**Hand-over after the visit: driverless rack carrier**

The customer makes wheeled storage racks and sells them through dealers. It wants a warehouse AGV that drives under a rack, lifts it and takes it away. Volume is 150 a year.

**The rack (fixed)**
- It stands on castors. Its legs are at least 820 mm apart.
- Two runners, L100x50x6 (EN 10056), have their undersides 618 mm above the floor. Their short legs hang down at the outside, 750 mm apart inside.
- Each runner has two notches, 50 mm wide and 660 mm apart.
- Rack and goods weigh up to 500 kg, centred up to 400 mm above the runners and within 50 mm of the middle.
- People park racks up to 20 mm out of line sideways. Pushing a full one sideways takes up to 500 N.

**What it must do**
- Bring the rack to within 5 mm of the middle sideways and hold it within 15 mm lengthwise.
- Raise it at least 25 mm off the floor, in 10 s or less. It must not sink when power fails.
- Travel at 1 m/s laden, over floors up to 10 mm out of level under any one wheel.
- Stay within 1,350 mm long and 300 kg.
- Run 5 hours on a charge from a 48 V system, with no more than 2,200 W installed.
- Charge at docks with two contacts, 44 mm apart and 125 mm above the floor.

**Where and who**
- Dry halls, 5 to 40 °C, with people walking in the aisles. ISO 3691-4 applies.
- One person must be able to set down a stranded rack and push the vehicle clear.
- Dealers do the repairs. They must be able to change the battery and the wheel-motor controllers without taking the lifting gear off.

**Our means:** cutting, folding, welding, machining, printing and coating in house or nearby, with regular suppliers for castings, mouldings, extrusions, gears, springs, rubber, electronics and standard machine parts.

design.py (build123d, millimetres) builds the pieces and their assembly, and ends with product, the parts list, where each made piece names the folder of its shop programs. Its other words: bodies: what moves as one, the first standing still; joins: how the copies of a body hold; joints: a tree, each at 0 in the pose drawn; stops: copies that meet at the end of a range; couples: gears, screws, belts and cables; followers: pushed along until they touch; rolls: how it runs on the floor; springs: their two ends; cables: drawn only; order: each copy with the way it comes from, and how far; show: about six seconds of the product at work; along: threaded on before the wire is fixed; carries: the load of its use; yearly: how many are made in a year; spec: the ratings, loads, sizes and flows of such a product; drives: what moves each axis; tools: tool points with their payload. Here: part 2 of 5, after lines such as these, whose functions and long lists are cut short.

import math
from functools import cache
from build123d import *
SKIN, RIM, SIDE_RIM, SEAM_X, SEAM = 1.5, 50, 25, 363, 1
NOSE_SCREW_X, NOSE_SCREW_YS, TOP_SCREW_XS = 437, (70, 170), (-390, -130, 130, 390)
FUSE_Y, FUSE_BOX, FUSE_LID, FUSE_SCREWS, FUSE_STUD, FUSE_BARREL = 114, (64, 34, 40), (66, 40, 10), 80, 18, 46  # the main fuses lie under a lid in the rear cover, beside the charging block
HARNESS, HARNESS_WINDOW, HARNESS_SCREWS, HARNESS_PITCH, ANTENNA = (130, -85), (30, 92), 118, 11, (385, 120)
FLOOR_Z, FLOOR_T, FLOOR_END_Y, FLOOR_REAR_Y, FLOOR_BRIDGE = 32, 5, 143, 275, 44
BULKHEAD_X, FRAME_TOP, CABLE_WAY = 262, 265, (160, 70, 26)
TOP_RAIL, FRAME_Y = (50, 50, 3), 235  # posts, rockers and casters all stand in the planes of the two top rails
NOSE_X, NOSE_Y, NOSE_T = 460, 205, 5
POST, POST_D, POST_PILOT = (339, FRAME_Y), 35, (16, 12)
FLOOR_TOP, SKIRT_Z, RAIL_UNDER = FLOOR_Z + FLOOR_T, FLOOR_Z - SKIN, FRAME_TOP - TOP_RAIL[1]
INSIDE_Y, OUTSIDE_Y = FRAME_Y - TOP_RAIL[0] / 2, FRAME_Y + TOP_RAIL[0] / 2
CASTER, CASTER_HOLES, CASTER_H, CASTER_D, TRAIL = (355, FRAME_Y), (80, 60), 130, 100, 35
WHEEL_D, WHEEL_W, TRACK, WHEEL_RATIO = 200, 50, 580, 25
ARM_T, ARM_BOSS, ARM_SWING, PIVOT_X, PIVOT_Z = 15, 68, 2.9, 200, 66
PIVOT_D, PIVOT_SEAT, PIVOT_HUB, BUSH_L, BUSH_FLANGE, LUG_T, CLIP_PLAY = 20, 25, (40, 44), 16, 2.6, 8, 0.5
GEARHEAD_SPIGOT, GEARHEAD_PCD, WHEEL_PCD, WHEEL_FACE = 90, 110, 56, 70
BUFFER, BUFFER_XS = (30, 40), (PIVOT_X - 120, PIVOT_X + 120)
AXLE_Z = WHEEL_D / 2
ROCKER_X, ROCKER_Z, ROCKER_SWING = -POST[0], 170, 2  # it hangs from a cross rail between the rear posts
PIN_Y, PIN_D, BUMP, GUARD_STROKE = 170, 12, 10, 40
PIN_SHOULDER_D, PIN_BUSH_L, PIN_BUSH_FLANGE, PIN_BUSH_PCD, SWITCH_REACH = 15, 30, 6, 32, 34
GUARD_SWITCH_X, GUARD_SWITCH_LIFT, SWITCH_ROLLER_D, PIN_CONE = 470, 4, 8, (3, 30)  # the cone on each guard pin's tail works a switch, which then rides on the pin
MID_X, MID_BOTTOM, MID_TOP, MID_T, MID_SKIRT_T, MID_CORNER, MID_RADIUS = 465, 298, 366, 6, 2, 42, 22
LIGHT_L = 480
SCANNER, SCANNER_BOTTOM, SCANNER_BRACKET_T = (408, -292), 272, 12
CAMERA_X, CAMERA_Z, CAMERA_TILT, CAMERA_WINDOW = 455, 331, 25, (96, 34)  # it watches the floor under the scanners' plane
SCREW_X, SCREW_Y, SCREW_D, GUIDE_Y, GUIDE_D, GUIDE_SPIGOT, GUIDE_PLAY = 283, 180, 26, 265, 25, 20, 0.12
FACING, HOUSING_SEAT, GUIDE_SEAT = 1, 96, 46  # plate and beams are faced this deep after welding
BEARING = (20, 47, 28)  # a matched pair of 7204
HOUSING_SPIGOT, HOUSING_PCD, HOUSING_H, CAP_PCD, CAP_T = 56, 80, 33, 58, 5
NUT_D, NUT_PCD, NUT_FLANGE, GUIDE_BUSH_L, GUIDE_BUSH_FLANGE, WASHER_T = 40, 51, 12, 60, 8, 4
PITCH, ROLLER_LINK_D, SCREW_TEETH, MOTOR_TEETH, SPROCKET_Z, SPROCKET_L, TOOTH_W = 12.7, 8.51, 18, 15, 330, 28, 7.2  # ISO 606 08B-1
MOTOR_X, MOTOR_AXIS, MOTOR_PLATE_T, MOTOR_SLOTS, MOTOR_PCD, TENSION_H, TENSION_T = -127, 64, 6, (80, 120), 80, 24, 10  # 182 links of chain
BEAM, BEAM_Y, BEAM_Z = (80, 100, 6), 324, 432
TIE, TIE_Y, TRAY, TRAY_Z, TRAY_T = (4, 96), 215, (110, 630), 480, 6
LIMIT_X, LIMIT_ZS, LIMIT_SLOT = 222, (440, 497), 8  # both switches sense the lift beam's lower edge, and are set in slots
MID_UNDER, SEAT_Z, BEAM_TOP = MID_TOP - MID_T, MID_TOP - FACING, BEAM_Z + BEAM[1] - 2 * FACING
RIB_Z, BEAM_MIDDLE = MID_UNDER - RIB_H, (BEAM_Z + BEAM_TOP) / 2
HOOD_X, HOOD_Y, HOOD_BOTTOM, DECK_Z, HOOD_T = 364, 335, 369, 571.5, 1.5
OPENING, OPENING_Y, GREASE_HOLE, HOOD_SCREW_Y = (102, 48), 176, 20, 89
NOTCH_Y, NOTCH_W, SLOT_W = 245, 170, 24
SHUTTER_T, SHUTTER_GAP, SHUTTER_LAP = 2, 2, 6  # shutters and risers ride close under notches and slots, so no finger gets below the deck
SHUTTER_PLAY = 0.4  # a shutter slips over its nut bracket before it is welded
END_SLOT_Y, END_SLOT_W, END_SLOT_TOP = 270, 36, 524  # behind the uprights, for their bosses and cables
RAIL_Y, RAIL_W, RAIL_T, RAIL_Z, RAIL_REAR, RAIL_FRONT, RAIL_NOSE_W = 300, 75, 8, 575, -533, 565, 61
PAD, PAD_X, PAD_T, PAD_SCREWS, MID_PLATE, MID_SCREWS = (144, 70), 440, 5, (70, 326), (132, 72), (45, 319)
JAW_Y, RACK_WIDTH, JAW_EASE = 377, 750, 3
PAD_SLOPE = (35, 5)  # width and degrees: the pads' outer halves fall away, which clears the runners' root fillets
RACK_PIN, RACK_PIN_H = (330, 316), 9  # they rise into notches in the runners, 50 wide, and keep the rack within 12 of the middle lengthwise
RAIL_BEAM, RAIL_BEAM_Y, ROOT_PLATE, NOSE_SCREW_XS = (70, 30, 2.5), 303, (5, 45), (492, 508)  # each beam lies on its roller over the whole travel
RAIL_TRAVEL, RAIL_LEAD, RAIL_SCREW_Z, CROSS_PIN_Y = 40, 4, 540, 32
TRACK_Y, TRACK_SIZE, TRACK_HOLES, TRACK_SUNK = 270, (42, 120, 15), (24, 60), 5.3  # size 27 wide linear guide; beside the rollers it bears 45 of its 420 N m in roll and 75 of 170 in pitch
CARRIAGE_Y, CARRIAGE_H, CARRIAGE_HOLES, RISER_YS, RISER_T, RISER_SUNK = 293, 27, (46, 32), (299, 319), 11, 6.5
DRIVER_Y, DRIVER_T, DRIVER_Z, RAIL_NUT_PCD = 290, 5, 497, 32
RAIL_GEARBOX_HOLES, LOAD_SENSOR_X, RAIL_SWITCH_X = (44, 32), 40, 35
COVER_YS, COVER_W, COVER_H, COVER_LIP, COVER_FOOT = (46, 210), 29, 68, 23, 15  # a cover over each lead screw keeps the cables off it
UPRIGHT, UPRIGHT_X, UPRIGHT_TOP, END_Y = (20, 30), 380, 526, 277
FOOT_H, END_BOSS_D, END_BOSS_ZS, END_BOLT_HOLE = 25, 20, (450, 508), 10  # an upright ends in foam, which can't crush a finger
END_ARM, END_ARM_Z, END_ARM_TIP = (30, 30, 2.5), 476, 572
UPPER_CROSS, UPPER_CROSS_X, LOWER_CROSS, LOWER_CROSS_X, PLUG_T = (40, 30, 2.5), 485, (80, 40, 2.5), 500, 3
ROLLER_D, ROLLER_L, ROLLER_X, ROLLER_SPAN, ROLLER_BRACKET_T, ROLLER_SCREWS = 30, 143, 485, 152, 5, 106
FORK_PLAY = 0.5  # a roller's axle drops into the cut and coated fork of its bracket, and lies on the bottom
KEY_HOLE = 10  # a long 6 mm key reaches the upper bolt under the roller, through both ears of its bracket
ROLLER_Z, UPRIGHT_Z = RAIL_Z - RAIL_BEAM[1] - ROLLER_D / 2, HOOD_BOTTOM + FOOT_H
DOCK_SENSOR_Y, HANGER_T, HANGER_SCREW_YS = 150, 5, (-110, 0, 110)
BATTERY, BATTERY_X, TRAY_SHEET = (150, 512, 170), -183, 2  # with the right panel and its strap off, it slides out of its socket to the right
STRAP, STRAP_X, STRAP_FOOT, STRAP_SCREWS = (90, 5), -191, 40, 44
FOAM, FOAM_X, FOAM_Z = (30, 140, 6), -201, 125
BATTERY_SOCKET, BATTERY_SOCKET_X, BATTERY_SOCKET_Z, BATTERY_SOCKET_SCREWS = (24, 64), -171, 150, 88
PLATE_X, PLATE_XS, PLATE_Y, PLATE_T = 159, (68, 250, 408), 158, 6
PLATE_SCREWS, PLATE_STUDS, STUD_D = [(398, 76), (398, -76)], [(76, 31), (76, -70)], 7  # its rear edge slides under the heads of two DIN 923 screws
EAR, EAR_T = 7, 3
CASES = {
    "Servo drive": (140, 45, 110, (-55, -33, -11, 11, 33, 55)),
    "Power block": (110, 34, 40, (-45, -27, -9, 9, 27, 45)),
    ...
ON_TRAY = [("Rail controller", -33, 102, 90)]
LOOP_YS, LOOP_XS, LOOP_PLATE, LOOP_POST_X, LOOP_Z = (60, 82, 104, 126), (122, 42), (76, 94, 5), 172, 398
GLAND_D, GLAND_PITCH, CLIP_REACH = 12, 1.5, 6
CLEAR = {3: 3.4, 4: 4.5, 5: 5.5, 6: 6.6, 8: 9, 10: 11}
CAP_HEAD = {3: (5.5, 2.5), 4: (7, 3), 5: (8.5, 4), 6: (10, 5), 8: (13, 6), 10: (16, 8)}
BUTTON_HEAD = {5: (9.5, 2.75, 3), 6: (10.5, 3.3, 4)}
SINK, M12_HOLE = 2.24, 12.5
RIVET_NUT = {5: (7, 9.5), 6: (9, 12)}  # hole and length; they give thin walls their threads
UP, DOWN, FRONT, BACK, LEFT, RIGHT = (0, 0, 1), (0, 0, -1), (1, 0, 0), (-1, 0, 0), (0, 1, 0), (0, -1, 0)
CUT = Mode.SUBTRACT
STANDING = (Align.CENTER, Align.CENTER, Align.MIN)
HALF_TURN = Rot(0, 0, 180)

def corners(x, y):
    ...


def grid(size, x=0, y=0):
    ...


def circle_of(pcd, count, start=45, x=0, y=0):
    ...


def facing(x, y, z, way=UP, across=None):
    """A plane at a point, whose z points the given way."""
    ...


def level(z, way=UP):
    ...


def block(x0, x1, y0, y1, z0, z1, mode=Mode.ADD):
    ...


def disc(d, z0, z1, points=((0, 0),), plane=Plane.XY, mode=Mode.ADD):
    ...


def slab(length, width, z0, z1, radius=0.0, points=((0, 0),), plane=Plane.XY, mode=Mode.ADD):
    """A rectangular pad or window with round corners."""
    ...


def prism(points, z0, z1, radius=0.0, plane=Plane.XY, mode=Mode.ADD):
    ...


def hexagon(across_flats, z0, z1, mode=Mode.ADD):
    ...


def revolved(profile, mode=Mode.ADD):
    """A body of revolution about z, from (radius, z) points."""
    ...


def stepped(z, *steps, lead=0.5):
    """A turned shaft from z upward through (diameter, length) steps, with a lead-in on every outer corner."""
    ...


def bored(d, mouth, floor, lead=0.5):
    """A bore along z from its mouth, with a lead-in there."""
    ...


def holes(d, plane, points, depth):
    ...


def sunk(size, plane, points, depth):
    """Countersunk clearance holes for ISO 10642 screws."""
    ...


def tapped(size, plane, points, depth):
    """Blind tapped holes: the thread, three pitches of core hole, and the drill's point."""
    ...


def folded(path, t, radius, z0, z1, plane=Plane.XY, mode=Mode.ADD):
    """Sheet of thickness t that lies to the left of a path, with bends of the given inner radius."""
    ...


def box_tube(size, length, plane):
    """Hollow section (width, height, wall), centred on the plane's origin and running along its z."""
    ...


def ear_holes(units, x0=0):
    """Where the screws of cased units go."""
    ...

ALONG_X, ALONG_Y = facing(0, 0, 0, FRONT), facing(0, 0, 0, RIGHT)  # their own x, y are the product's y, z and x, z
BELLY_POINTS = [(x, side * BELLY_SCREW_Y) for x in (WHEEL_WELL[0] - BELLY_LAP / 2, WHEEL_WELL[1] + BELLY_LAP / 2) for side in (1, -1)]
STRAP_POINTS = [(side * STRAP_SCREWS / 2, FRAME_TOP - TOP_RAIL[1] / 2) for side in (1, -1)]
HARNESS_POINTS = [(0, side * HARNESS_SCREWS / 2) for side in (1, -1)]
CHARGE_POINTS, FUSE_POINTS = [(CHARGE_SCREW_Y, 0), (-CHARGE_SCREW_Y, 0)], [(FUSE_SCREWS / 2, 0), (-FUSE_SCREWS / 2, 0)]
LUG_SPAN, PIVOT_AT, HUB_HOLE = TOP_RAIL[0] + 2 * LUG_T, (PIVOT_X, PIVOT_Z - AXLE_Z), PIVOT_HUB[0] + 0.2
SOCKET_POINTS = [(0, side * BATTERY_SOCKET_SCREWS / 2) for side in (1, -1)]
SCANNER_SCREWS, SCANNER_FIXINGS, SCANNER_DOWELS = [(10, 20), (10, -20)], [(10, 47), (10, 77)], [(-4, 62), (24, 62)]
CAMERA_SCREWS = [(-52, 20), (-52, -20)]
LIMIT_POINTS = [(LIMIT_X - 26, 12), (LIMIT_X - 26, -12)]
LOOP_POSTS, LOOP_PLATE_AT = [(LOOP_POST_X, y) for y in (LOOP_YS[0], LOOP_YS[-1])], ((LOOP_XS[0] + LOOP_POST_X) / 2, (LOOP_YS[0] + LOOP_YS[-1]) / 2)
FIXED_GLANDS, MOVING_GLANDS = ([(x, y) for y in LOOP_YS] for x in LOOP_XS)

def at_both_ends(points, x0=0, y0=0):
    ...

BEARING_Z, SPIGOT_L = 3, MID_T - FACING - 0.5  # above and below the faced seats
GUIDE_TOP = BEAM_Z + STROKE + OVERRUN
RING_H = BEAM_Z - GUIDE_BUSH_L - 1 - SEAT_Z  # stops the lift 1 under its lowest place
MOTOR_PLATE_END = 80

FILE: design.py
def make_bearing_cap():
    spigot = HOUSING_H - BEARING_Z - BEARING[2]
    with BuildPart() as cap:
        stepped(-spigot, (BEARING[1] - 0.2, spigot), (68, CAP_T))
        disc(SCREW_D + 1, -spigot, CAP_T, mode=CUT)
        disc(40, -spigot, 1, mode=CUT)
        holes(CLEAR[4], level(CAP_T), circle_of(CAP_PCD, 4, 0), CAP_T)
    return cap.part


def make_guide_post():
    high = GUIDE_TOP - SEAT_Z
    with BuildPart() as post:
        stepped(-SPIGOT_L, (GUIDE_SPIGOT - 0.04, SPIGOT_L), (GUIDE_D, high))
        tapped(10, level(-SPIGOT_L, DOWN), [(0, 0)], 24)
        tapped(10, level(high), [(0, 0)], 24)
    return post.part


def make_stop_ring():
    with BuildPart() as ring:
        disc(42, 0, RING_H)
        disc(GUIDE_D + 0.4, 0, RING_H, mode=CUT)
    return ring.part


def make_clamp_washer():
    with BuildPart() as washer:
        disc(30, 0, WASHER_T)
        disc(CLEAR[10], 0, WASHER_T, mode=CUT)
    return washer.part


def make_motor_plate():
    with BuildPart() as plate:
        folded([(-60, 0), (MOTOR_PLATE_END, 0), (MOTOR_PLATE_END, 38)], MOTOR_PLATE_T, 8, -76, 76, ALONG_Y)
        top = level(MOTOR_PLATE_T)
        holes(60.3, top, [(0, 0)], MOTOR_PLATE_T)
        holes(CLEAR[6], top, circle_of(MOTOR_PCD, 4), MOTOR_PLATE_T)
        with BuildSketch():
            with Locations(*grid(MOTOR_SLOTS)):
                SlotCenterToCenter(12, CLEAR[6])
        extrude(amount=MOTOR_PLATE_T, mode=CUT)
        holes(6, facing(MOTOR_PLATE_END, 0, TENSION_H, FRONT), [(0, 0)], MOTOR_PLATE_T)
    return plate.part


def make_tension_block():
    with BuildPart() as lug:
        prism([(-24, 0), (24, 0), (14, 37), (-14, 37)], 0, TENSION_T)
        holes(CLEAR[6], level(TENSION_T), [(0, TENSION_H)], TENSION_T)
    return lug.part


def make_limit_bracket():
    with BuildPart() as bracket:
        folded([(-35, 0), (0, 0), (0, LIMIT_ZS[1] + 18 - MID_TOP)], NOSE_T, NOSE_T, -22, 22, ALONG_Y)
        holes(CLEAR[5], level(NOSE_T), [(x - LIMIT_X, y) for x, y in LIMIT_POINTS], NOSE_T)
        with BuildSketch(ALONG_X):
            with Locations(*[(0, z - MID_TOP) for z in LIMIT_ZS]):
                SlotCenterToCenter(LIMIT_SLOT, M12_HOLE, 90)
        extrude(amount=-NOSE_T, mode=CUT)
    return bracket.part


def make_loop_plate():
    length, width, t = LOOP_PLATE
    top = facing(-LOOP_PLATE_AT[0], -LOOP_PLATE_AT[1], t)
    with BuildPart() as plate:
        slab(length, width, 0, t, 6)
        holes(GLAND_D, top, FIXED_GLANDS, t)
        holes(CLEAR[6], top, LOOP_POSTS, t)
    return plate.part


def make_lift_beam():
    width, high, wall = BEAM[0], BEAM_TOP - BEAM_Z, BEAM[2] - FACING
    pair = lambda *ys: [(0, side * y) for y in ys for side in (1, -1)]
    with BuildPart() as beam:
        box_tube(BEAM, 2 * BEAM_Y, ALONG_Y)
        Box(width, 2 * BEAM_Y, high, mode=Mode.INTERSECT)
        top, bottom = level(high / 2), level(-high / 2, DOWN)
        holes(NUT_D + 1, bottom, pair(SCREW_Y), wall)
        holes(35, bottom, pair(GUIDE_Y), wall)
        for size, at in ((6, SCREW_Y), (5, GUIDE_Y)):
            holes(size, bottom, [p for _, y in pair(at) for p in circle_of(NUT_PCD, 4, y=y)], wall)
        holes(SCREW_D + 5, top, pair(SCREW_Y), wall)
        holes(6, top, pair(HOOD_SCREW_Y), wall)
        holes(4, top, grid(TRACK_HOLES, y=TRACK_Y) + grid(TRACK_HOLES, y=-TRACK_Y), wall)
    return beam.part


def make_lift_tie():
    """Flat and deep, it keeps the lift beams from turning under the end frames; the tray passes through its slot."""
    t, high = TIE
    with BuildPart() as tie:
        slab(2 * SCREW_X - BEAM[0], high, -t / 2, t / 2)
        slab(TRAY[0] + 0.6, TRAY_T + 0.4, -t / 2, t / 2, 0, [(0, TRAY_Z + TRAY_T / 2 - BEAM_MIDDLE)], mode=CUT)
    return tie.part


def make_end_boss():
    length = UPRIGHT_X - UPRIGHT[0] / 2 - SCREW_X - BEAM[0] / 2
    with BuildPart() as boss:
        disc(END_BOSS_D, 0, length)
        tapped(8, level(length), [(0, 0)], 18)
    return boss.part


LOAD_POINTS = [(LOAD_SENSOR_X, OPENING_Y), (-LOAD_SENSOR_X, -OPENING_Y)]
RAIL_STOP_POINTS = [(-40, side * y) for y in (DRIVER_Y - RAIL_TRAVEL - 6, DRIVER_Y + DRIVER_T + 6) for side in (1, -1)]
RAIL_SWITCH_POINTS = [(RAIL_SWITCH_X, DRIVER_Y + DRIVER_T / 2 - s) for s in (0, RAIL_TRAVEL)]
COVER_POINTS = [(COVER_W / 2 + 8, y) for y in (COVER_YS[0] + 14, COVER_YS[1] - 14)]


def make_drive_tray():
    with BuildPart() as tray:
        slab(*TRAY, 0, TRAY_T, 8)
        top = level(TRAY_T)
        holes(M12_HOLE, top, LOAD_POINTS + RAIL_SWITCH_POINTS, TRAY_T)
        holes(6, top, RAIL_STOP_POINTS, TRAY_T)
        holes(CLEAR[5], top, grid(RAIL_GEARBOX_HOLES), TRAY_T)
        holes(4, top, ear_holes(ON_TRAY) + at_both_ends(COVER_POINTS), TRAY_T)
        holes(GLAND_D, top, MOVING_GLANDS, TRAY_T)
    return tray.part


def make_screw_cover():
    """It stands on the tray, and hooks over a lead screw."""
    half = COVER_W / 2
    with BuildPart() as cover:
        folded([(half + COVER_FOOT, SKIN), (half, SKIN), (half, COVER_H), (-half, COVER_H), (-half, COVER_H - COVER_LIP)], SKIN, SKIN, -COVER_YS[1], -COVER_YS[0], ALONG_Y)
        holes(CLEAR[4], level(SKIN), COVER_POINTS, SKIN)
    return cover.part


# ---------------------------------------------------------------- hood and rails

HOOD_H, HOOD_SPACER = DECK_Z - HOOD_BOTTOM, DECK_Z - HOOD_T - BEAM_TOP


def make_hood():
    with BuildPart() as hood:
        folded([(HOOD_X, -HOOD_H), (HOOD_X, 0), (-HOOD_X, 0), (-HOOD_X, -HOOD_H)], HOOD_T, HOOD_T, -HOOD_Y, HOOD_Y, ALONG_Y)
        slab(*OPENING, 0, -HOOD_T, 3, [(0, OPENING_Y), (0, -OPENING_Y)], mode=CUT)
        reach = 2 * (HOOD_Y - NOTCH_Y)
        slab(NOTCH_W, reach, 0, -HOOD_T, 3, [(0, HOOD_Y), (0, -HOOD_Y)], mode=CUT)
        slab(SLOT_W, reach, 0, -HOOD_T, 3, corners(SCREW_X, HOOD_Y), mode=CUT)
        slab(END_SLOT_W, 2 * (END_SLOT_TOP - HOOD_BOTTOM), -HOOD_X, HOOD_X, 5, [(END_SLOT_Y, -HOOD_H), (-END_SLOT_Y, -HOOD_H)], ALONG_X, CUT)
        holes(GREASE_HOLE, Plane.XY, corners(SCREW_X, SCREW_Y), HOOD_T)  # the lift screws are greased through these, and levelled with a hex key
        holes(CLEAR[6], Plane.XY, corners(SCREW_X, HOOD_SCREW_Y), HOOD_T)
    return hood.part


def make_hood_side():
    with BuildPart() as side:
        with BuildSketch() as outline:
            Rectangle(2 * (HOOD_X - HOOD_T), HOOD_H - HOOD_T, align=(Align.CENTER, Align.MAX))
            fillet(outline.vertices().group_by(Axis.Y)[-1], HOOD_T)
        extrude(amount=HOOD_T)
    return side.part


PAD_POINTS = [(end * PAD_X + off, PAD_SCREWS[1]) for end in (1, -1) for off in (PAD_SCREWS[0] / 2, -PAD_SCREWS[0] / 2)]
MID_POINTS = [(MID_SCREWS[0], MID_SCREWS[1]), (-MID_SCREWS[0], MID_SCREWS[1])]
RISER_POINTS = [(end * SCREW_X, y) for end in (1, -1) for y in RISER_YS]
RACK_PIN_POINTS = [RACK_PIN, (-RACK_PIN[0], RACK_PIN[1])]


def make_left_rail():
    """y = 0 is its inner edge."""
    own, shoulder = lambda points: [(x, y - RAIL_Y) for x, y in points], PAD_X + PAD[0] / 2
    tabs = [p for x in (-SCREW_X, SCREW_X) for p in ((x - 30, 0), (x - 22, -28), (x + 22, -28), (x + 30, 0))]
    with BuildPart() as rail:
        prism([(RAIL_REAR, 0), *tabs, (RAIL_FRONT, 0), (RAIL_FRONT, RAIL_NOSE_W), (shoulder, RAIL_NOSE_W), (shoulder, RAIL_W), (RAIL_REAR, RAIL_W)], 0, RAIL_T, 4)
        slab(9, 34, 0, RAIL_T, 4, [(shoulder + 20, RAIL_NOSE_W / 2)], mode=CUT)
        top = level(RAIL_T)
        sunk(8, top, own(RISER_POINTS), RAIL_T)
        holes(CLEAR[5], top, own(PAD_POINTS + MID_POINTS), RAIL_T)
        holes(6, top, own(RACK_PIN_POINTS), RAIL_T)
    return rail.part


def make_right_rail():
    with BuildPart() as rail:
        add(mirror(make_left_rail(), Plane.XZ, mode=Mode.PRIVATE))
    return rail.part


PAD_Y, MID_PLATE_Y = JAW_Y - PAD[1] / 2, JAW_Y - MID_PLATE[1] / 2


def pad(size, screws):
    """Its outer edge lies toward +y."""
    (length, width), (run, angle) = size, PAD_SLOPE
    with BuildPart() as plate:
        slab(length, width, 0, PAD_T, 4)
        prism([(width / 2 - run, PAD_T), (width / 2, PAD_T - run * math.tan(math.radians(angle))), (width / 2, PAD_T)], -length / 2, length / 2, plane=ALONG_X, mode=CUT)
        sunk(5, level(PAD_T), screws, PAD_T)
    return plate.part


def make_end_pad():
    return pad(PAD, [(x - PAD_X, y - PAD_Y) for x, y in PAD_POINTS[:2]])


def make_mid_plate():
    return pad(MID_PLATE, [(x, y - MID_PLATE_Y) for x, y in MID_POINTS])


def make_rack_pin():
    with BuildPart() as pin:
        revolved([(0, 0), (13, 0), (13, RACK_PIN_H - 2), (11, RACK_PIN_H), (0, RACK_PIN_H)])
        sunk(6, level(RACK_PIN_H), [(0, 0)], RACK_PIN_H)
    return pin.part


ROOT_X = HOOD_X + 2
BEAM_ROOT = ROOT_X + ROOT_PLATE[0]
BEAM_POINTS = [(x - BEAM_ROOT, y - RAIL_BEAM_Y) for x, y in PAD_POINTS[:2]]
NOSE_BLOCK, NOSE_BLOCK_X = (64, 20, 84), 482
SHUTTER_Y, SHUTTER_Z, DRIVER_W = NOTCH_Y - SHUTTER_LAP, DECK_Z - HOOD_T - SHUTTER_GAP - SHUTTER_T, 120


def rail_beam(tip):
    """Runs along x from its root at the origin. It is drilled right through, so it serves either side."""
    length = tip - BEAM_ROOT
    box_tube(RAIL_BEAM, length, ALONG_X.offset(length / 2))
    holes(RIVET_NUT[5][0], level(RAIL_BEAM[1] / 2), BEAM_POINTS, RAIL_BEAM[1])


def make_front_beam():
    with BuildPart() as beam:
        rail_beam(RAIL_FRONT - 5)
        holes(CLEAR[5], ALONG_Y.offset(RAIL_BEAM[0] / 2), [(x - BEAM_ROOT, 0) for x in NOSE_SCREW_XS], RAIL_BEAM[0])
    return beam.part


def make_rear_beam():
    with BuildPart() as beam:
        rail_beam(-RAIL_REAR - PLUG_T)
    return beam.part


def make_root_plate():
    with BuildPart() as plate:
        slab(RAIL_BEAM[0], ROOT_PLATE[1], 0, ROOT_PLATE[0], 3)
    return plate.part


def make_nose_block():
    width, high, length = NOSE_BLOCK
    with BuildPart() as buffer:
        block(0, length, -width / 2, width / 2, -high / 2, high / 2)
        tapped(5, ALONG_Y.offset(width / 2), [(x - NOSE_BLOCK_X, 0) for x in NOSE_SCREW_XS], 15)
    return buffer.part


def make_riser():
    high, ys = RAIL_Z - BEAM_TOP - CARRIAGE_H, [y - CARRIAGE_Y for y in RISER_YS]
    inner, outer = SHUTTER_Y - CARRIAGE_Y, 35
    with BuildPart() as riser:
        slab(64, outer - inner, 0, RISER_T, 4, [(0, (inner + outer) / 2)])
        slab(20, 38, RISER_T, high, 4, [(0, sum(ys) / 2)])
        holes(CLEAR[6], level(RISER_T), grid(CARRIAGE_HOLES), RISER_T)
        holes(11, level(RISER_T), grid(CARRIAGE_HOLES), RISER_SUNK)
        holes(8, level(high), [(0, y) for y in ys], high)
    return riser.part


def make_nut_bracket():
    """Its origin lies on the lead screw's axis, at the nut's flange."""
    top, bottom = RAIL_Z - RAIL_SCREW_Z, DRIVER_Z - RAIL_SCREW_Z
    with BuildPart() as bracket:
        folded([(40, top), (0, top), (0, bottom)], DRIVER_T, DRIVER_T, -DRIVER_W / 2, DRIVER_W / 2, ALONG_X)
        holes(22.4, ALONG_Y, [(0, 0)], DRIVER_T)
        holes(5, ALONG_Y, circle_of(RAIL_NUT_PCD, 4), DRIVER_T)
        holes(5, level(top), [(x, y - DRIVER_Y) for x, y in MID_POINTS], DRIVER_T)
    return bracket.part

def make_deck_shutter():
    """It embraces the nut bracket, whose inner face lies at y = 0."""
    inner, outer, half = SHUTTER_Y - DRIVER_Y, RAIL_Y + SHUTTER_LAP - DRIVER_Y, (DRIVER_W + SHUTTER_PLAY) / 2
    with BuildPart() as shutter:
        slab(NOTCH_W + 2 * SHUTTER_LAP, outer - inner, 0, SHUTTER_T, 3, [(0, (inner + outer) / 2)])
        block(-half, half, 0, outer, 0, SHUTTER_T, CUT)
    return shutter.part


# ---------------------------------------------------------------- end frames

ARM_ROOT = UPRIGHT_X + UPRIGHT[0] / 2
CROSS_HALF = END_Y - END_ARM[0] / 2
ROLLER_POINTS = [(ROLLER_SCREWS / 2, 0), (-ROLLER_SCREWS / 2, 0)]
ARM_TOP = END_ARM_Z + END_ARM[1] / 2
ROLLER_BORE, ROLLER_BEARING, ROLLER_AXLE_D = 22, (10, 26, 8), 12  # 6000


def make_upright():
    with BuildPart() as upright:
        slab(*UPRIGHT, 0, UPRIGHT_TOP - UPRIGHT_Z)
        holes(END_BOLT_HOLE, ALONG_X.offset(UPRIGHT[0] / 2), [(0, z - UPRIGHT_Z) for z in END_BOSS_ZS], UPRIGHT[0])
    return upright.part


def make_end_arm():
    length = END_ARM_TIP - ARM_ROOT
    with BuildPart() as arm:
        box_tube(END_ARM, length, ALONG_X.offset(length / 2))
        holes(RIVET_NUT[5][0], level(END_ARM[1] / 2), [(ROLLER_X - ARM_ROOT + x, 0) for x, _ in ROLLER_POINTS], END_ARM[2])
    return arm.part


def make_upper_cross():
    with BuildPart() as cross:
        box_tube(UPPER_CROSS, 2 * CROSS_HALF, ALONG_Y)
        holes(M12_HOLE, ALONG_X.offset(UPPER_CROSS[0] / 2), [(DOCK_SENSOR_Y, 0)], UPPER_CROSS[0])
    return cross.part


def make_lower_cross():
    with BuildPart() as cross:
        box_tube(LOWER_CROSS, 2 * (CROSS_HALF - PLUG_T), ALONG_Y)
        holes(RIVET_NUT[5][0], ALONG_X.offset(LOWER_CROSS[0] / 2), [(y, 0) for y in HANGER_SCREW_YS], LOWER_CROSS[2])
    return cross.part


def make_roller_bracket():
    half, high, width = ROLLER_SPAN / 2 + ROLLER_BRACKET_T, ROLLER_Z - ARM_TOP, 26
    with BuildPart() as bracket:
        folded([(-half, high), (-half, 0), (half, 0), (half, high)], ROLLER_BRACKET_T, ROLLER_BRACKET_T, -width / 2, width / 2, ALONG_Y)
        for end in (1, -1):
            disc(width, end * half, end * ROLLER_SPAN / 2, [(0, high)], ALONG_X)
        holes(CLEAR[6], ALONG_X.offset(half), [(0, high)], ROLLER_BRACKET_T)
        with BuildSketch(ALONG_X.offset(-half)):  # the inner end of the axle, which takes most of the load, lies in this fork
            with Locations((0, high + (width + FORK_PLAY) / 2)):
                SlotCenterToCenter(width, ROLLER_BEARING[0] + FORK_PLAY, 90)
        extrude(amount=ROLLER_BRACKET_T, mode=CUT)
        holes(CLEAR[5], level(ROLLER_BRACKET_T), ROLLER_POINTS, ROLLER_BRACKET_T)
        holes(KEY_HOLE, ALONG_X.offset(half), [(0, END_BOSS_ZS[1] - ARM_TOP)], 2 * half)
    return bracket.part


def make_roller():
    with BuildPart() as roller:
        stepped(-ROLLER_L / 2, (ROLLER_D, ROLLER_L))
        disc(ROLLER_BORE, -ROLLER_L / 2, ROLLER_L / 2, mode=CUT)
        for end in (1, -1):
            bored(ROLLER_BEARING[1] - 0.01, end * ROLLER_L / 2, end * (ROLLER_L / 2 - ROLLER_BEARING[2]), 0.4)
    return roller.part


def make_roller_axle():
    middle, d = ROLLER_L - 2 * ROLLER_BEARING[2], ROLLER_BEARING[0]
    journal, fork = (ROLLER_SPAN - middle) / 2, ROLLER_BRACKET_T + 1
    with BuildPart() as axle:
        stepped(-ROLLER_SPAN / 2 - fork, (d, journal + fork), (ROLLER_AXLE_D, middle), (d, journal), lead=0.3)
        tapped(6, level(ROLLER_SPAN / 2), [(0, 0)], 10)
    return axle.part


# ---------------------------------------------------------------- bought parts: fasteners


def shank(d, length, top=0):
    tip = min(0.12 * d, 0.6)
    return [(0, -length), (d / 2 - tip, -length), (d / 2, tip - length), (d / 2, top)]


def make_cap_screw(d, length):
    head, key = CAP_HEAD[d]
    with BuildPart() as screw:
        revolved([*shank(d, length), (head / 2, 0), (head / 2, 0.9 * d), (head / 2 - 0.1 * d, d), (0, d)])
        hexagon(key, 0.45 * d, d, CUT)
    return screw.part


def make_button_screw(d, length, flange=0.0):
    head, high, key = BUTTON_HEAD[d]
    with BuildPart() as screw:
        revolved([*shank(d, length), (head / 2, 0), (head / 2, 0.15 * high), (0.45 * head, 0.4 * high), (0.34 * head, 0.75 * high), (0.23 * head, high), (0, high)])
        if flange:
            disc(flange, 0, 0.2 * d)
        hexagon(key, 0.4 * high, high, CUT)
    return screw.part


def make_sunk_screw(d, length):
    with BuildPart() as screw:
        revolved([*shank(d, length, -(SINK - 1) * d / 2), (SINK * d / 2, 0), (0, 0)])
        hexagon(round(0.62 * d), -0.44 * d, 0, CUT)
    return screw.part


def make_nut(d, across_flats, high):
    with BuildPart() as nut:
        hexagon(across_flats, 0, high)
        r, edge = across_flats / 2, 0.06 * across_flats
        revolved([(d / 2, 0), (r, 0), (1.16 * r, edge), (1.16 * r, high - edge), (r, high), (d / 2, high)], Mode.INTERSECT)
    return nut.part


def make_ring(bore, outside, high):
    """Washers, bearing rings and buffers."""
    with BuildPart() as ring:
        disc(outside, 0, high)
        disc(bore, 0, high, mode=CUT)
    return ring.part


def make_rivet_nut(d):
    """Flush-headed; the bulge that setting raises behind the wall isn't drawn."""
    body, length = RIVET_NUT[d]
    with BuildPart() as nut:
        revolved([(0, -length), (body / 2 - 0.3, -length), (body / 2, 0.3 - length), (body / 2, 0), (0, 0)])
        holes(d, Plane.XY, [(0, 0)], length)
        holes(d + 0.4, Plane.XY, [(0, 0)], 3.5)
    return nut.part


def make_clip(groove, outside, t, mouth):
    with BuildPart() as clip:
        disc(outside, 0, t)
        disc(groove, 0, t, mode=CUT)
        block(0, outside, -mouth / 2, mouth / 2, 0, t, CUT)
    return clip.part


LUG_RING, LUG_REACH, LUG_BARREL = 1.5, 10, 14


def make_buffer():
    d, high = BUFFER
    with BuildPart() as buffer:
        disc(d, 0, high)
        disc(6, -12, 0)
    return buffer.part


def make_cable_lug():
    """Ring terminal, with its barrel turned up along z."""
    with BuildPart() as lug:
        disc(12, 0, LUG_RING)
        block(-3, 3, 0, LUG_REACH, 0, LUG_RING)
        disc(6, 0, LUG_BARREL, [(0, LUG_REACH)])
        holes(6.4, level(LUG_RING), [(0, 0)], LUG_RING)
    return lug.part


def make_dowel(d, length):
    with BuildPart() as dowel:
        stepped(0, (d, length), lead=0.4)
    return dowel.part


def make_standoff(d, across_flats, high, stud):
    with BuildPart() as standoff:
        hexagon(across_flats, 0, high)
        disc(d, -stud, 0)
        holes(d, level(high), [(0, 0)], min(high - 2, 2 * d))
    return standoff.part


def make_key():
    with BuildPart() as key:
        block(5.5, 10.5, -2.5, 2.5, 4, 24)
    return key.part


def make_locknut():
    with BuildPart() as nut:
        disc(32, 0, 6)
        disc(BEARING[0], 0, 6, mode=CUT)
        with PolarLocations(16, 4):
            Box(4, 4, 6, align=STANDING, mode=CUT)
    return nut.part


def make_tube_plug(size):
    width, height, wall = size
    with BuildPart() as plug:
        slab(width, height, 0, PLUG_T, 2 * wall)
        slab(width - 2 * wall, height - 2 * wall, -12, 0, wall)
        slab(width - 2 * wall - 4, height - 2 * wall - 4, -12, 0, 1, mode=CUT)
    return plug.part


def make_edge_trim():
    """Lines a bulkhead's cable way; its origin lies on the bulkhead's top edge."""
    _, wide, deep = CABLE_WAY
    with BuildPart() as trim:
        slab(wide + 12, 2 * deep + 12, -1.5, 0, 16)
        slab(wide, 2 * deep, 0, FLOOR_T, 10)
        slab(wide + 12, 2 * deep + 12, FLOOR_T, FLOOR_T + 1.5, 16)
        slab(wide - 3, 2 * deep - 3, -1.5, FLOOR_T + 1.5, 8.5, mode=CUT)
        block(-wide, wide, -1, wide, -1.5, FLOOR_T + 1.5, CUT)
    return trim.part


def make_cable_clip():
    """One or two cables run through it along y."""
    with BuildPart() as clip:
        slab(20, 20, 0, 2, 2)
        slab(14, 10, 2, CLIP_REACH + 4)
        slab(10, 4.4, -5, 5, 2, [(0, CLIP_REACH)], ALONG_Y, CUT)
    return clip.part


def make_cable_gland():
    with BuildPart() as gland:
        revolved([(0, -8), (GLAND_D / 2, -8), (GLAND_D / 2, 6), (7.5, 6), (7.5, 18), (6, 22), (0, 22)])
        hexagon(15, 0, 3.5)
        hexagon(15.2, 6, 15)
        disc(6.5, -8, 22, mode=CUT)
    return gland.part


def make_shoulder_screw():
    with BuildPart() as screw:
        stepped(-7, (5, 7), (STUD_D, PLATE_T + 0.15), (11, 2.7), lead=0.4)
        block(-6, 6, -0.6, 0.6, PLATE_T + 1.5, PLATE_T + 3, CUT)
    return screw.part


def make_foam_pad():
    with BuildPart() as pad:
        slab(FOAM[0], FOAM[1], 0, FOAM[2])
    return pad.part


def make_foam_foot():
    with BuildPart() as foot:
        slab(*UPRIGHT, -FOOT_H, 0)
    return foot.part


# ---------------------------------------------------------------- bought parts: wheels; z is the axle, 0 the gearhead's flange

WHEEL_MOTOR = (-35, -130, -170, -200)  # motor flange, then the backs of motor, brake and encoder


def servo_section(size, z0, z1, bore):
    """One length of a square servo motor, with its socket on the +y side."""
    slab(size, size, z0, z1, size / 8)
    disc(bore, z0, z1, mode=CUT)
    slab(20, 20, size / 2, size / 2 + 12, 3, plane=facing(0, 0, (z0 + z1) / 2, LEFT))


def make_wheel_gearhead():
    with BuildPart() as housing:
        slab(80, 80, WHEEL_MOTOR[0], -12, 10)
        stepped(-12, (130, 12), (GEARHEAD_SPIGOT - 0.04, ARM_T + 2), (86, WHEEL_FACE - ARM_T - 16.5))
        disc(19.1, WHEEL_MOTOR[0], 10, mode=CUT)
        disc(50.1, 10, WHEEL_FACE, mode=CUT)
        disc(60, 10, 20, mode=CUT)
        holes(8, Plane.XY, circle_of(GEARHEAD_PCD, 6, 0), 12)
    return housing.part


def make_wheel_flange():
    with BuildPart() as flange:
        stepped(10.2, (59.6, 9.6), (50, WHEEL_FACE - 33.8), (72, 14), (39.95, 6))
        disc(20, 10, 20, mode=CUT)
        holes(8, level(WHEEL_FACE), circle_of(WHEEL_PCD, 6, 0), 13)
    return flange.part


def make_wheel_motor():
    with BuildPart() as stator:
        servo_section(80, WHEEL_MOTOR[1], WHEEL_MOTOR[0], 19.1)
        disc(45, WHEEL_MOTOR[1] + 12, WHEEL_MOTOR[0] - 14, mode=CUT)
    return stator.part


def make_wheel_brake():
    with BuildPart() as brake:
        servo_section(80, WHEEL_MOTOR[2], WHEEL_MOTOR[1], 12.1)
        disc(61, WHEEL_MOTOR[1] - 12, WHEEL_MOTOR[1] - 6, mode=CUT)
    return brake.part


def make_wheel_encoder():
    with BuildPart() as encoder:
        servo_section(72, WHEEL_MOTOR[3], WHEEL_MOTOR[2], 44)
        disc(46, WHEEL_MOTOR[3], WHEEL_MOTOR[3] + 4)
    return encoder.part


def make_wheel_rotor():
    """Shaft with its magnets, brake disc and encoder disc."""
    with BuildPart() as rotor:
        disc(19, WHEEL_MOTOR[1] + 1, 19)
        disc(44, WHEEL_MOTOR[1] + 13, WHEEL_MOTOR[0] - 15)
        disc(12, WHEEL_MOTOR[2] - 14, WHEEL_MOTOR[1] + 1)
        disc(60, WHEEL_MOTOR[1] - 11.5, WHEEL_MOTOR[1] - 6.5)
        disc(38, WHEEL_MOTOR[2] - 14, WHEEL_MOTOR[2] - 12)
    return rotor.part


WHEEL_WEB = FRAME_Y - ARM_T / 2 + WHEEL_FACE - TRACK / 2  # from the wheel's middle


def make_wheel_hub():
    with BuildPart() as hub:
        disc(170, -WHEEL_W / 2, WHEEL_W / 2)
        disc(154, -WHEEL_W / 2, WHEEL_WEB, mode=CUT)
        disc(154, WHEEL_WEB + 10, WHEEL_W / 2, mode=CUT)
        bored(40, WHEEL_WEB, WHEEL_W / 2)
        holes(CLEAR[8], level(WHEEL_WEB + 10), circle_of(WHEEL_PCD, 6, 0), 10)
        holes(24, level(WHEEL_WEB + 10), circle_of(114, 6, 30), 10)
    return hub.part


def make_tyre(d, width, bore):
    with BuildPart() as tyre:
        disc(d, -width / 2, width / 2)
        fillet(tyre.edges().filter_by(GeomType.CIRCLE), 4)
        disc(bore, -width / 2, width / 2, mode=CUT)
    return tyre.part


CASTER_AXLE = CASTER_D / 2 - CASTER_H


def make_caster_top():
    with BuildPart() as top:
        slab(CASTER_HOLES[0] + 20, CASTER_HOLES[1] + 20, -5, 0, 8)
        stepped(-32, (24, 4.8), (14, 7.2), (66, 15))
        holes(CLEAR[8], Plane.XY, grid(CASTER_HOLES), 5)
    return top.part


def make_caster_fork():
    with BuildPart() as fork:
        disc(70, -27, -20.1)
        for side in (1, -1):
            prism([(26, -22), (-26, -22), (-TRAIL - 15, CASTER_AXLE), (-TRAIL, CASTER_AXLE - 17), (-TRAIL + 16, CASTER_AXLE - 6)], side * 17, side * 22, plane=ALONG_Y)
        disc(12, -23, 23, [(-TRAIL, CASTER_AXLE)], ALONG_Y)
        disc(14.1, -27, -20, mode=CUT)
    return fork.part


# ---------------------------------------------------------------- bought parts: lift and rail drive

SCREW_TOP = DECK_Z - 6


def make_lift_screw():
    """Ends machined for a key, a KM4 locknut and the bearings; z = 0 is the sprocket's underside."""
    seat = SEAT_Z + BEARING_Z + BEARING[2] - SPROCKET_Z
    with BuildPart() as screw:
        stepped(0.5, (17, SPROCKET_L - 0.5), (BEARING[0], seat - SPROCKET_L), (SCREW_D, SCREW_TOP - SPROCKET_Z - seat))
        block(5.5, 9, -2.5, 2.5, 4, 24, CUT)
        holes(8, level(0.5, DOWN), [(0, 0)], 18)
        hexagon(10, SCREW_TOP - SPROCKET_Z - 10, SCREW_TOP - SPROCKET_Z, CUT)
    return screw.part


def flanged_sleeve(bore, body, length, flange, flange_t, pcd, screw):
    """The flange lies from z = 0 to flange_t; the body stands on it (length > 0) or hangs under it."""
    with BuildPart() as sleeve:
        disc(flange, 0, flange_t)
        stepped(min(0, length + flange_t), (body, abs(length)))
        disc(bore, -abs(length), abs(length), mode=CUT)
        holes(CLEAR[screw], level(flange_t), circle_of(pcd, 4), flange_t)
    return sleeve.part


def make_lift_nut():
    return flanged_sleeve(SCREW_D + 0.25, NUT_D, 60, 62, NUT_FLANGE, NUT_PCD, 6)


def make_guide_bush():
    return flanged_sleeve(GUIDE_D + GUIDE_PLAY, 40, -GUIDE_BUSH_L, 62, GUIDE_BUSH_FLANGE, NUT_PCD, 5)


def make_pin_bush():
    return flanged_sleeve(PIN_D + 0.06, 21, -PIN_BUSH_L, 42, PIN_BUSH_FLANGE, PIN_BUSH_PCD, 4)


def make_lead_nut():
    return flanged_sleeve(16.1, 22, 28, 42, 8, RAIL_NUT_PCD, 5)


def pitch_radius(teeth):
    return PITCH / 2 / math.sin(math.pi / teeth)


def make_sprocket(teeth, bore, key):
    r = pitch_radius(teeth)
    with BuildPart() as sprocket:
        with BuildSketch():
            Circle(r + 2.5)
            with PolarLocations(r, teeth):
                Circle(4.45, mode=CUT)
                Polygon((-2, -3.9), (4, -7), (4, 7), (-2, 3.9), align=None, mode=CUT)
        extrude(amount=TOOTH_W)
        disc(2 * round(r - 8.5), 0, SPROCKET_L)
        bored(bore, SPROCKET_L, 0)
        block(0, bore / 2 + key / 2 - 0.2, -key / 2, key / 2, 0, SPROCKET_L, CUT)
    return sprocket.part


# The chain runs anticlockwise round the four screws and clockwise round the motor: x, y, teeth, sense
CHAIN_WHEELS = [(x, y, SCREW_TEETH, 1) for x, y in corners(SCREW_X, SCREW_Y)]
CHAIN_WHEELS.insert(2, (MOTOR_X, 0, MOTOR_TEETH, -1))


@cache
def chain_wraps():
    """For each sprocket: its centre, its signed radius, and the chain's heading where it runs on and off."""
    wheels = [(Vector(x, y), sense * pitch_radius(teeth)) for x, y, teeth, sense in CHAIN_WHEELS]
    headings = [math.atan2((b - a).Y, (b - a).X) - math.asin((s - r) / (b - a).length) for (a, r), (b, s) in zip(wheels, wheels[1:] + wheels[:1])]
    return [(c, r, on, on + math.copysign((math.copysign(1, r) * (off - on)) % math.tau, r)) for (c, r), on, off in zip(wheels, headings[-1:] + headings, headings)]


def on_wheel(centre, radius, heading):
    return centre + Vector(math.sin(heading), -math.cos(heading)) * radius


@cache
def chain_rollers():
    """The rollers' places, and for each sprocket the angle at which one of them lies in it."""
    wraps, runs = chain_wraps(), []
    for k, (c, r, on, off) in enumerate(wraps):
        start, end = on_wheel(c, r, off), on_wheel(*wraps[(k + 1) % len(wraps)][:3])
        runs.append((abs(off - on) / math.tau * CHAIN_WHEELS[k][2], lambda f, w=wraps[k]: on_wheel(w[0], w[1], w[2] + f * (w[3] - w[2]))))
        runs.append(((end - start).length / PITCH, lambda f, a=start, b=end: a + (b - a) * f))
    total = sum(links for links, _ in runs)
    step, ahead, rollers, angles = total / round(total), 0, [], []
    for k, (links, point) in enumerate(runs):
        if k % 2 == 0:
            seat = point(ahead / links) - wraps[k // 2][0]
            angles.append(math.degrees(math.atan2(seat.Y, seat.X)))
        while ahead < links - 1e-6:
            rollers.append(point(ahead / links))
            ahead += step
        ahead -= links
    return rollers, angles


def make_chain():
    wraps, inner, plate = chain_wraps(), TOOTH_W / 2 + 0.3, 3
    with BuildPart() as chain:
        with BuildSketch(level(inner), level(-inner - plate)):
            for out, mode in ((5.5, Mode.ADD), (-5.5, CUT)):
                with BuildLine():
                    for (c, r, on, off), (c2, r2, on2, _) in zip(wraps, wraps[1:] + wraps[:1]):
                        ThreePointArc(*[on_wheel(c, r + out, a) for a in (on, (on + off) / 2, off)])
                        Line(on_wheel(c, r + out, off), on_wheel(c2, r2 + out, on2))
                make_face(mode=mode)
        extrude(amount=plate)
        disc(ROLLER_LINK_D, -inner, inner, [(p.X, p.Y) for p in chain_rollers()[0]])
    return chain.part


LIFT_SHAFT_END = SPROCKET_Z + 0.5 - MID_TOP - MOTOR_PLATE_T
LIFT_MOTOR = (-75, -160, -198, -225)  # along the motor's axis, from the gearhead's


def make_lift_gearhead():
    with BuildPart() as housing:
        slab(80, 80, 0, 12, 8)
        disc(78, 12, MOTOR_AXIS - 32)
        slab(80, 72, MOTOR_AXIS - 32, MOTOR_AXIS + 38, 6)
        slab(60, 60, 40, -LIFT_MOTOR[0], 7, [(0, MOTOR_AXIS)], ALONG_X)
        disc(60, -3, 0)
        disc(20.1, -3, 10, mode=CUT)
        disc(40.4, 10, MOTOR_AXIS + 10, mode=CUT)
        disc(14.1, 0, -LIFT_MOTOR[0], [(0, MOTOR_AXIS)], ALONG_X, CUT)
        holes(6, level(0, DOWN), circle_of(MOTOR_PCD, 4), 12)
    return housing.part


def make_lift_shaft():
    end = LIFT_SHAFT_END - 0.5
    with BuildPart() as shaft:
        stepped(end + 0.5, (19, SPROCKET_L - 0.5), (20, 10.2 - end - SPROCKET_L), (40, MOTOR_AXIS - 0.4))
        block(0, 12, -3, 3, end + 4, end + 24)  # supplied with its key
        holes(8, level(end + 0.5, DOWN), [(0, 0)], 18)
    return shaft.part


def make_lift_motor():
    with BuildPart() as stator:
        servo_section(60, LIFT_MOTOR[1], LIFT_MOTOR[0], 14.1)
        disc(33, LIFT_MOTOR[1] + 10, LIFT_MOTOR[0] - 12, mode=CUT)
    return stator.part


def make_lift_brake():
    with BuildPart() as brake:
        servo_section(60, LIFT_MOTOR[2], LIFT_MOTOR[1], 10.1)
        disc(45, LIFT_MOTOR[1] - 12, LIFT_MOTOR[1] - 6, mode=CUT)
    return brake.part


def make_lift_encoder():
    with BuildPart() as encoder:
        servo_section(56, LIFT_MOTOR[3], LIFT_MOTOR[2], 36)
        disc(38, LIFT_MOTOR[3], LIFT_MOTOR[3] + 4)
    return encoder.part


def make_lift_rotor():
    with BuildPart() as rotor:
        disc(14, LIFT_MOTOR[1] + 1, -20.6)
        disc(32, LIFT_MOTOR[1] + 11, LIFT_MOTOR[0] - 13)
        disc(10, LIFT_MOTOR[2] - 12, LIFT_MOTOR[1] + 1)
        disc(44, LIFT_MOTOR[1] - 11.5, LIFT_MOTOR[1] - 6.5)
        disc(30, LIFT_MOTOR[2] - 12, LIFT_MOTOR[2] - 10)
    return rotor.part


RAIL_AXIS = RAIL_SCREW_Z - TRAY_Z - TRAY_T


def make_rail_gearmotor():
    with BuildPart() as case:
        slab(64, 50, 0, RAIL_AXIS + 27, 5)
        disc(50, 30, 132, [(0, 28)], ALONG_X)
        disc(40, 132, 150, [(0, 28)], ALONG_X)
        disc(24.1, -25, 25, [(0, RAIL_AXIS)], ALONG_Y, CUT)
        disc(44.4, -10.2, 10.2, [(0, RAIL_AXIS)], ALONG_Y, CUT)
        holes(5, level(0, DOWN), grid(RAIL_GEARBOX_HOLES), 10)
    return case.part


def make_hollow_shaft():
    with BuildPart() as shaft:
        disc(24, -40, 40, plane=ALONG_Y)
        disc(44, -10, 10, plane=ALONG_Y)
        disc(12, -40, 40, plane=ALONG_Y, mode=CUT)
        holes(4, level(12), [(0, CROSS_PIN_Y), (0, -CROSS_PIN_Y)], 24)
    return shaft.part


def make_lead_screw():
    with BuildPart() as screw:
        stepped(4, (11.97, 36), (16, DRIVER_Y - 10))
        holes(4, facing(0, 8, CROSS_PIN_Y, LEFT), [(0, 0)], 16)
    return screw.part


def track_section(play):
    width, _, high = TRACK_SIZE
    half = [(width / 2 - groove + play, z) for groove, z in ((0, 0), (0, 6), (2, 8), (2, 10), (0, 12), (0, high + play))]
    return half + [(-x, z) for x, z in half[::-1]]


def make_track():
    _, length, high = TRACK_SIZE
    with BuildPart() as track:
        prism(track_section(0), -length / 2, length / 2, plane=ALONG_Y)
        holes(CLEAR[4], level(high), grid(TRACK_HOLES), high)
        holes(7.5, level(high), grid(TRACK_HOLES), TRACK_SUNK)
    return track.part


def make_carriage():
    with BuildPart() as carriage:
        slab(62, 52.4, 4, CARRIAGE_H)
        slab(60, 72.8, 4, CARRIAGE_H - 1)
        prism(track_section(0.05), -38, 38, plane=ALONG_Y, mode=CUT)
        holes(6, level(CARRIAGE_H), grid(CARRIAGE_HOLES), 6)
    return carriage.part


# ---------------------------------------------------------------- bought parts: electrics

SOCKET_H, SENSOR_L, SWITCH_BACK, SCANNER_H = 8, 66, -24 - NOSE_T, MID_TOP - MID_T - SCANNER_BRACKET_T - SCANNER_BOTTOM
BATTERY_Z, BATTERY_POLES, SOCKET_BACK = FLOOR_TOP + TRAY_SHEET, (22, 0, -22), 26  # plus, minus and the management bus
HARNESS_UNDER, HARNESS_TOP = -24, 58  # where the cables leave socket and plug


def make_case(name):
    length, width, high, sockets = CASES[name]
    with BuildPart() as case:
        slab(length + 4 * EAR - 2, width, 0, EAR_T, 3)
        slab(length, width, 0, high, 2)
        slab(11, 16, high, high + SOCKET_H, 1, [(x, 0) for x in sockets])
        slab(3, 20, high, high + SOCKET_H - 2, 0, [(x, 1) for x in sockets])  # the plugs' keys
        holes(CLEAR[4], level(EAR_T), ear_holes([(name, 0, 0, 0)]), EAR_T)
    return case.part


def make_battery():
    length, width, high = BATTERY
    with BuildPart() as battery:
        Box(length, width, high, align=STANDING)
        fillet(battery.edges(), 4)
        slab(BATTERY_SOCKET[0] + 0.6, BATTERY_SOCKET[1] + 0.6, -width / 2, 11 - width / 2, 3, [(BATTERY_SOCKET_X - BATTERY_X, BATTERY_SOCKET_Z - BATTERY_Z)], ALONG_Y, CUT)
        slab(100, 24, width / 2 - 20, width / 2, 8, [(0, high - 22)], ALONG_Y, CUT)  # it is drawn out by this grip, and carried by the two on top
        slab(100, 24, high - 14, high, 8, [(0, 170), (0, -170)], mode=CUT)
    return battery.part


def make_battery_socket():
    """Its flange lies on the strap at z = 0, and its nose floats into the battery."""
    width, high = BATTERY_SOCKET
    with BuildPart() as socket:
        slab(width, high, BATTERY[1] / 2 - 10 - OUTSIDE_Y - STRAP[1], 0, 3)
        slab(width + 8, BATTERY_SOCKET_SCREWS + 14, 0, EAR_T, 3)
        slab(width + 8, high + 6, 0, SOCKET_BACK, 3)
        holes(CLEAR[5], level(EAR_T), SOCKET_POINTS, EAR_T)
    return socket.part


def make_module_socket():
    width, length = HARNESS_WINDOW
    with BuildPart() as socket:
        slab(width - 2, length - 2, HARNESS_UNDER, 16, 3)
        slab(width + 10, HARNESS_SCREWS + 14, 0, EAR_T, 4)
        holes(CLEAR[5], level(EAR_T), HARNESS_POINTS, EAR_T)
    return socket.part


def make_module_plug():
    width, length = HARNESS_WINDOW
    with BuildPart() as plug:
        slab(width + 4, length + 4, EAR_T, HARNESS_TOP, 5)
        slab(width + 10, 14, EAR_T, 40, 2, [(0, 30), (0, -30)])  # the locking levers
        slab(width - 1.8, length - 1.8, EAR_T, 16.5, 3, mode=CUT)
    return plug.part


def make_camera():
    """Tilted, with its level foot; the origin lies on the plate's underside, over the middle of its face."""
    tilt = math.radians(CAMERA_TILT)
    face = facing(0, 0, CAMERA_Z - MID_UNDER, (math.cos(tilt), 0, -math.sin(tilt)))
    with BuildPart() as camera:
        slab(90, 31, -26, 0, 4, plane=face)
        block(-28, -12, -28, 28, -14, 0)
        block(CAMERA_SCREWS[0][0] - 8, -12, -28, 28, -EAR_T, 0)
        holes(12, face, [(-22, 0), (22, 0)], 1)  # lens and lamp
        holes(CLEAR[5], Plane.XY, CAMERA_SCREWS, EAR_T)
    return camera.part


def make_scanner():
    with BuildPart() as scanner:
        slab(62, 62, -44, 0, 9)
        revolved([(0, -44), (33, -44), (33, -52), (30, 8 - SCANNER_H), (36, 7 - SCANNER_H), (36, 1 - SCANNER_H), (35, -SCANNER_H), (0, -SCANNER_H)])
        disc(12, -39, -30, [(10, -34)], ALONG_Y)
        holes(5, Plane.XY, SCANNER_SCREWS, 9)
    return scanner.part


def make_sensor():
    """M12 barrel; its face is at z = 0."""
    with BuildPart() as sensor:
        stepped(-SENSOR_L, (10, 10), (12, SENSOR_L - 10))
    return sensor.part


def make_plunger_switch():
    with BuildPart() as switch:
        slab(48, 18, SWITCH_BACK, -NOSE_T, 2)
        disc(12, -NOSE_T, 18)
        disc(7.1, -12, 18, mode=CUT)
        disc(9, -12, 6, mode=CUT)
    return switch.part


def make_plunger():
    with BuildPart() as plunger:
        stepped(2, (8.8, 3.8), (7, SWITCH_REACH - 5.8))
    return plunger.part


def make_roller_plunger():
    axle = SWITCH_REACH - SWITCH_ROLLER_D / 2
    with BuildPart() as plunger:
        stepped(2, (8.8, 3.8), (7, axle - 5.8))
        disc(SWITCH_ROLLER_D, -1.5, 1.5, [(0, axle)], ALONG_Y)
    return plunger.part


def make_stop_button():
    with BuildPart() as button:
        stepped(-12, (22, 12), (30, 10), (20, 6), lead=1)
        revolved([(0, 16), (20, 16), (20, 23), (16, 28), (8, 30), (0, 30)])
    return button.part


def make_reset_button():
    with BuildPart() as button:
        stepped(-12, (22, 12), (30, 10), (22, 2), lead=1)
    return button.part


def make_release_key():
    with BuildPart() as key:
        stepped(-12, (22, 12), (30, 10), lead=1)
        slab(3, 18, 10, 23, 1)
    return key.part


def make_service_socket():
    with BuildPart() as socket:
        stepped(-12, (22, 12), (38, 3), (32, 12), lead=1)
    return socket.part


def make_control_fuse():
    with BuildPart() as holder:
        stepped(-FUSE_BARREL, (20, FUSE_BARREL - 12), (22, 12), (30, 4), (24, 14), lead=1)
    return holder.part


def make_fuse_holder_nut():
    with BuildPart() as nut:
        hexagon(27, -6, 0)
        holes(22, Plane.XY, [(0, 0)], 6)
    return nut.part


def make_main_fuse():
    """Its flange lies on the control plate at z = 0; the studs for the cables are at the back."""
    length, width, deep = FUSE_BOX
    with BuildPart() as box:
        slab(length, width, -deep, 0, 3)
        slab(FUSE_SCREWS + 14, width + 8, 0, EAR_T, 3)
        slab(*FUSE_LID[:2], 0, FUSE_LID[2], 3)
        holes(CLEAR[4], level(EAR_T), FUSE_POINTS, EAR_T)
    return box.part


def make_isolator_knob():
    with BuildPart() as knob:
        stepped(-12, (22, 12), (44, 8), lead=1)
        slab(10, 46, 8, 24, 4)
    return knob.part


def make_contact_block(size):
    with BuildPart() as body:
        slab(size, size, -42, 0, 4)
        holes(22, Plane.XY, [(0, 0)], 12)
    return body.part


def make_light_bar():
    with BuildPart() as bar:
        slab(12, 18, -LIGHT_L / 2, LIGHT_L / 2, 2, plane=ALONG_Y)
    return bar.part


def make_antenna():
    with BuildPart() as antenna:
        revolved([(0, -10), (6, -10), (6, 0), (24, 0), (24, 7), (19, 11), (0, 11)])
    return antenna.part


# ---------------------------------------------------------------- where each copy stands

PLACES = {}


def site(piece, *places):
    """Notes the places of more copies of a piece, and gives their names."""
    known = PLACES.setdefault(piece, [])
    known += [p.location if isinstance(p, Plane) else p for p in places]
    return [f"{piece}-{k + 1}" for k in range(len(known) - len(places), len(known))]


def place_of(copy):
    piece, _, number = copy.rpartition("-")
    return PLACES[piece][int(number) - 1]


def on(copies, points=((0, 0),), z=0.0, way=UP):
    """Places on other copies, in their own coordinates."""
    return [place_of(c) * facing(x, y, z, way).location for c in copies for x, y in points]


def spots(points, z, way=UP):
    return [facing(x, y, z, way).location for x, y in points]

def both(*places):
    """The places, and their twins half a turn round the vehicle."""
    places = [p.location if isinstance(p, Plane) else p for p in places]
    return places + [HALF_TURN * p for p in places]


def cased(units, z):
    names = [site(name, Pos(x, y, z) * Rot(0, 0, turn))[0] for name, x, y, turn in units]
    return names, site("Screw M4x8", *spots(ear_holes(units), z + EAR_T))


def copies(piece, shape):
    return [place * shape for place in PLACES[piece]]


SIDES, QUARTERS = (1, -1), corners(1, 1)

# Chassis
floor_plate = site("Floor plate", Pos(0, 0, FLOOR_Z))
bulkheads = site("Bulkhead", *both(facing(BULKHEAD_X, 0, FLOOR_TOP, FRONT)))
edge_trims = site("Edge trim", *on(bulkheads, [(side * CABLE_WAY[0], FRAME_TOP - FLOOR_TOP) for side in SIDES]))
top_rails = site("Top rail", *[Pos(0, side * FRAME_Y, FRAME_TOP - TOP_RAIL[1] / 2) for side in SIDES])
top_rail_nuts = [site("Rivet nut", *on([rail], [(x, 0) for x in TOP_SCREW_XS], TOP_RAIL[1] / 2), *[facing(STRAP_X + x, side * OUTSIDE_Y, z, (0, side, 0)) for x, z in STRAP_POINTS])
                 + site("Rivet nut M6", *on([rail], [(x, 0) for x in BUFFER_XS], -TOP_RAIL[1] / 2, DOWN)) for rail, side in zip(top_rails, SIDES)]
buffers = [site("Buffer", *on(nuts[-2:])) for nuts in top_rail_nuts]
nose_plates = site("Nose plate", *both(Pos(NOSE_X, 0, FLOOR_Z)))
lugs = site("Pivot lug", *[facing(PIVOT_X, side * FRAME_Y + off, PIVOT_Z, RIGHT) for side in SIDES for off in (LUG_SPAN / 2, LUG_T - LUG_SPAN / 2)])
cross_rail = site("Cross rail", Pos(ROCKER_X, 0, FRAME_TOP - TOP_RAIL[1] / 2))
rocker_lugs = site("Rocker lug", *[facing(ROCKER_X + way[0] * TOP_RAIL[0] / 2, 0, ROCKER_Z, way, across) for way, across in ((FRONT, LEFT), (BACK, RIGHT))])
posts = site("Post", *spots(corners(*POST), FRAME_TOP))
belly_plate = site("Belly plate", Pos(0, 0, SKIRT_Z))
belly_screws = site("Black screw M5x6", *spots(BELLY_POINTS, SKIRT_Z, DOWN))

# Casters: front left, front right, rear left, rear right
CASTER_POINTS = [(end * CASTER[0], side * CASTER[1]) for end in SIDES for side in SIDES]
caster_plates, caster_tops = (site(part, *spots(CASTER_POINTS, CASTER_H)) for part in ("Caster plate", "Caster top"))
rocker_beam = site("Rocker beam", facing(ROCKER_X, 0, ROCKER_Z, FRONT))
caster_forks = site("Caster fork", *on(caster_tops))
caster_wheels = site("Caster wheel", *on(caster_tops, [(-TRAIL, 0)], CASTER_AXLE, RIGHT))
caster_screws = [site("Screw M8x16", *on([top], grid(CASTER_HOLES), -5, DOWN)) for top in caster_tops]

# Drive units: left, right; the third pivot is the rear rocker's
swing_arms = site("Swing arm", *[facing(0, side * FRAME_Y, AXLE_Z, RIGHT) for side in SIDES])
pivot_hubs = site("Pivot hub", *on(swing_arms, [PIVOT_AT]), *on(rocker_beam))
pivot_bushes = [site("Pivot bush", *on([hub], z=PIVOT_HUB[1] / 2), *on([hub], z=-PIVOT_HUB[1] / 2, way=DOWN)) for hub in pivot_hubs]
gearheads = site("Wheel gearhead", *both(facing(0, ARM_T / 2 - FRAME_Y, AXLE_Z, RIGHT))[::-1])
wheel_motors, wheel_brakes, wheel_encoders, wheel_rotors, wheel_flanges = (site(f"Wheel {part}", *on(gearheads)) for part in ("motor", "brake", "encoder", "rotor", "flange"))
gearhead_screws = [site("Screw M8x25", *on([g], circle_of(GEARHEAD_PCD, 6, 0), ARM_T)) for g in gearheads]
wheel_hubs, tyres = (site(part, *on(gearheads, z=WHEEL_FACE - WHEEL_WEB)) for part in ("Wheel hub", "Tyre"))
wheel_screws = [site("Screw M8x20", *on([g], circle_of(WHEEL_PCD, 6, 0), WHEEL_FACE + 10)) for g in gearheads]
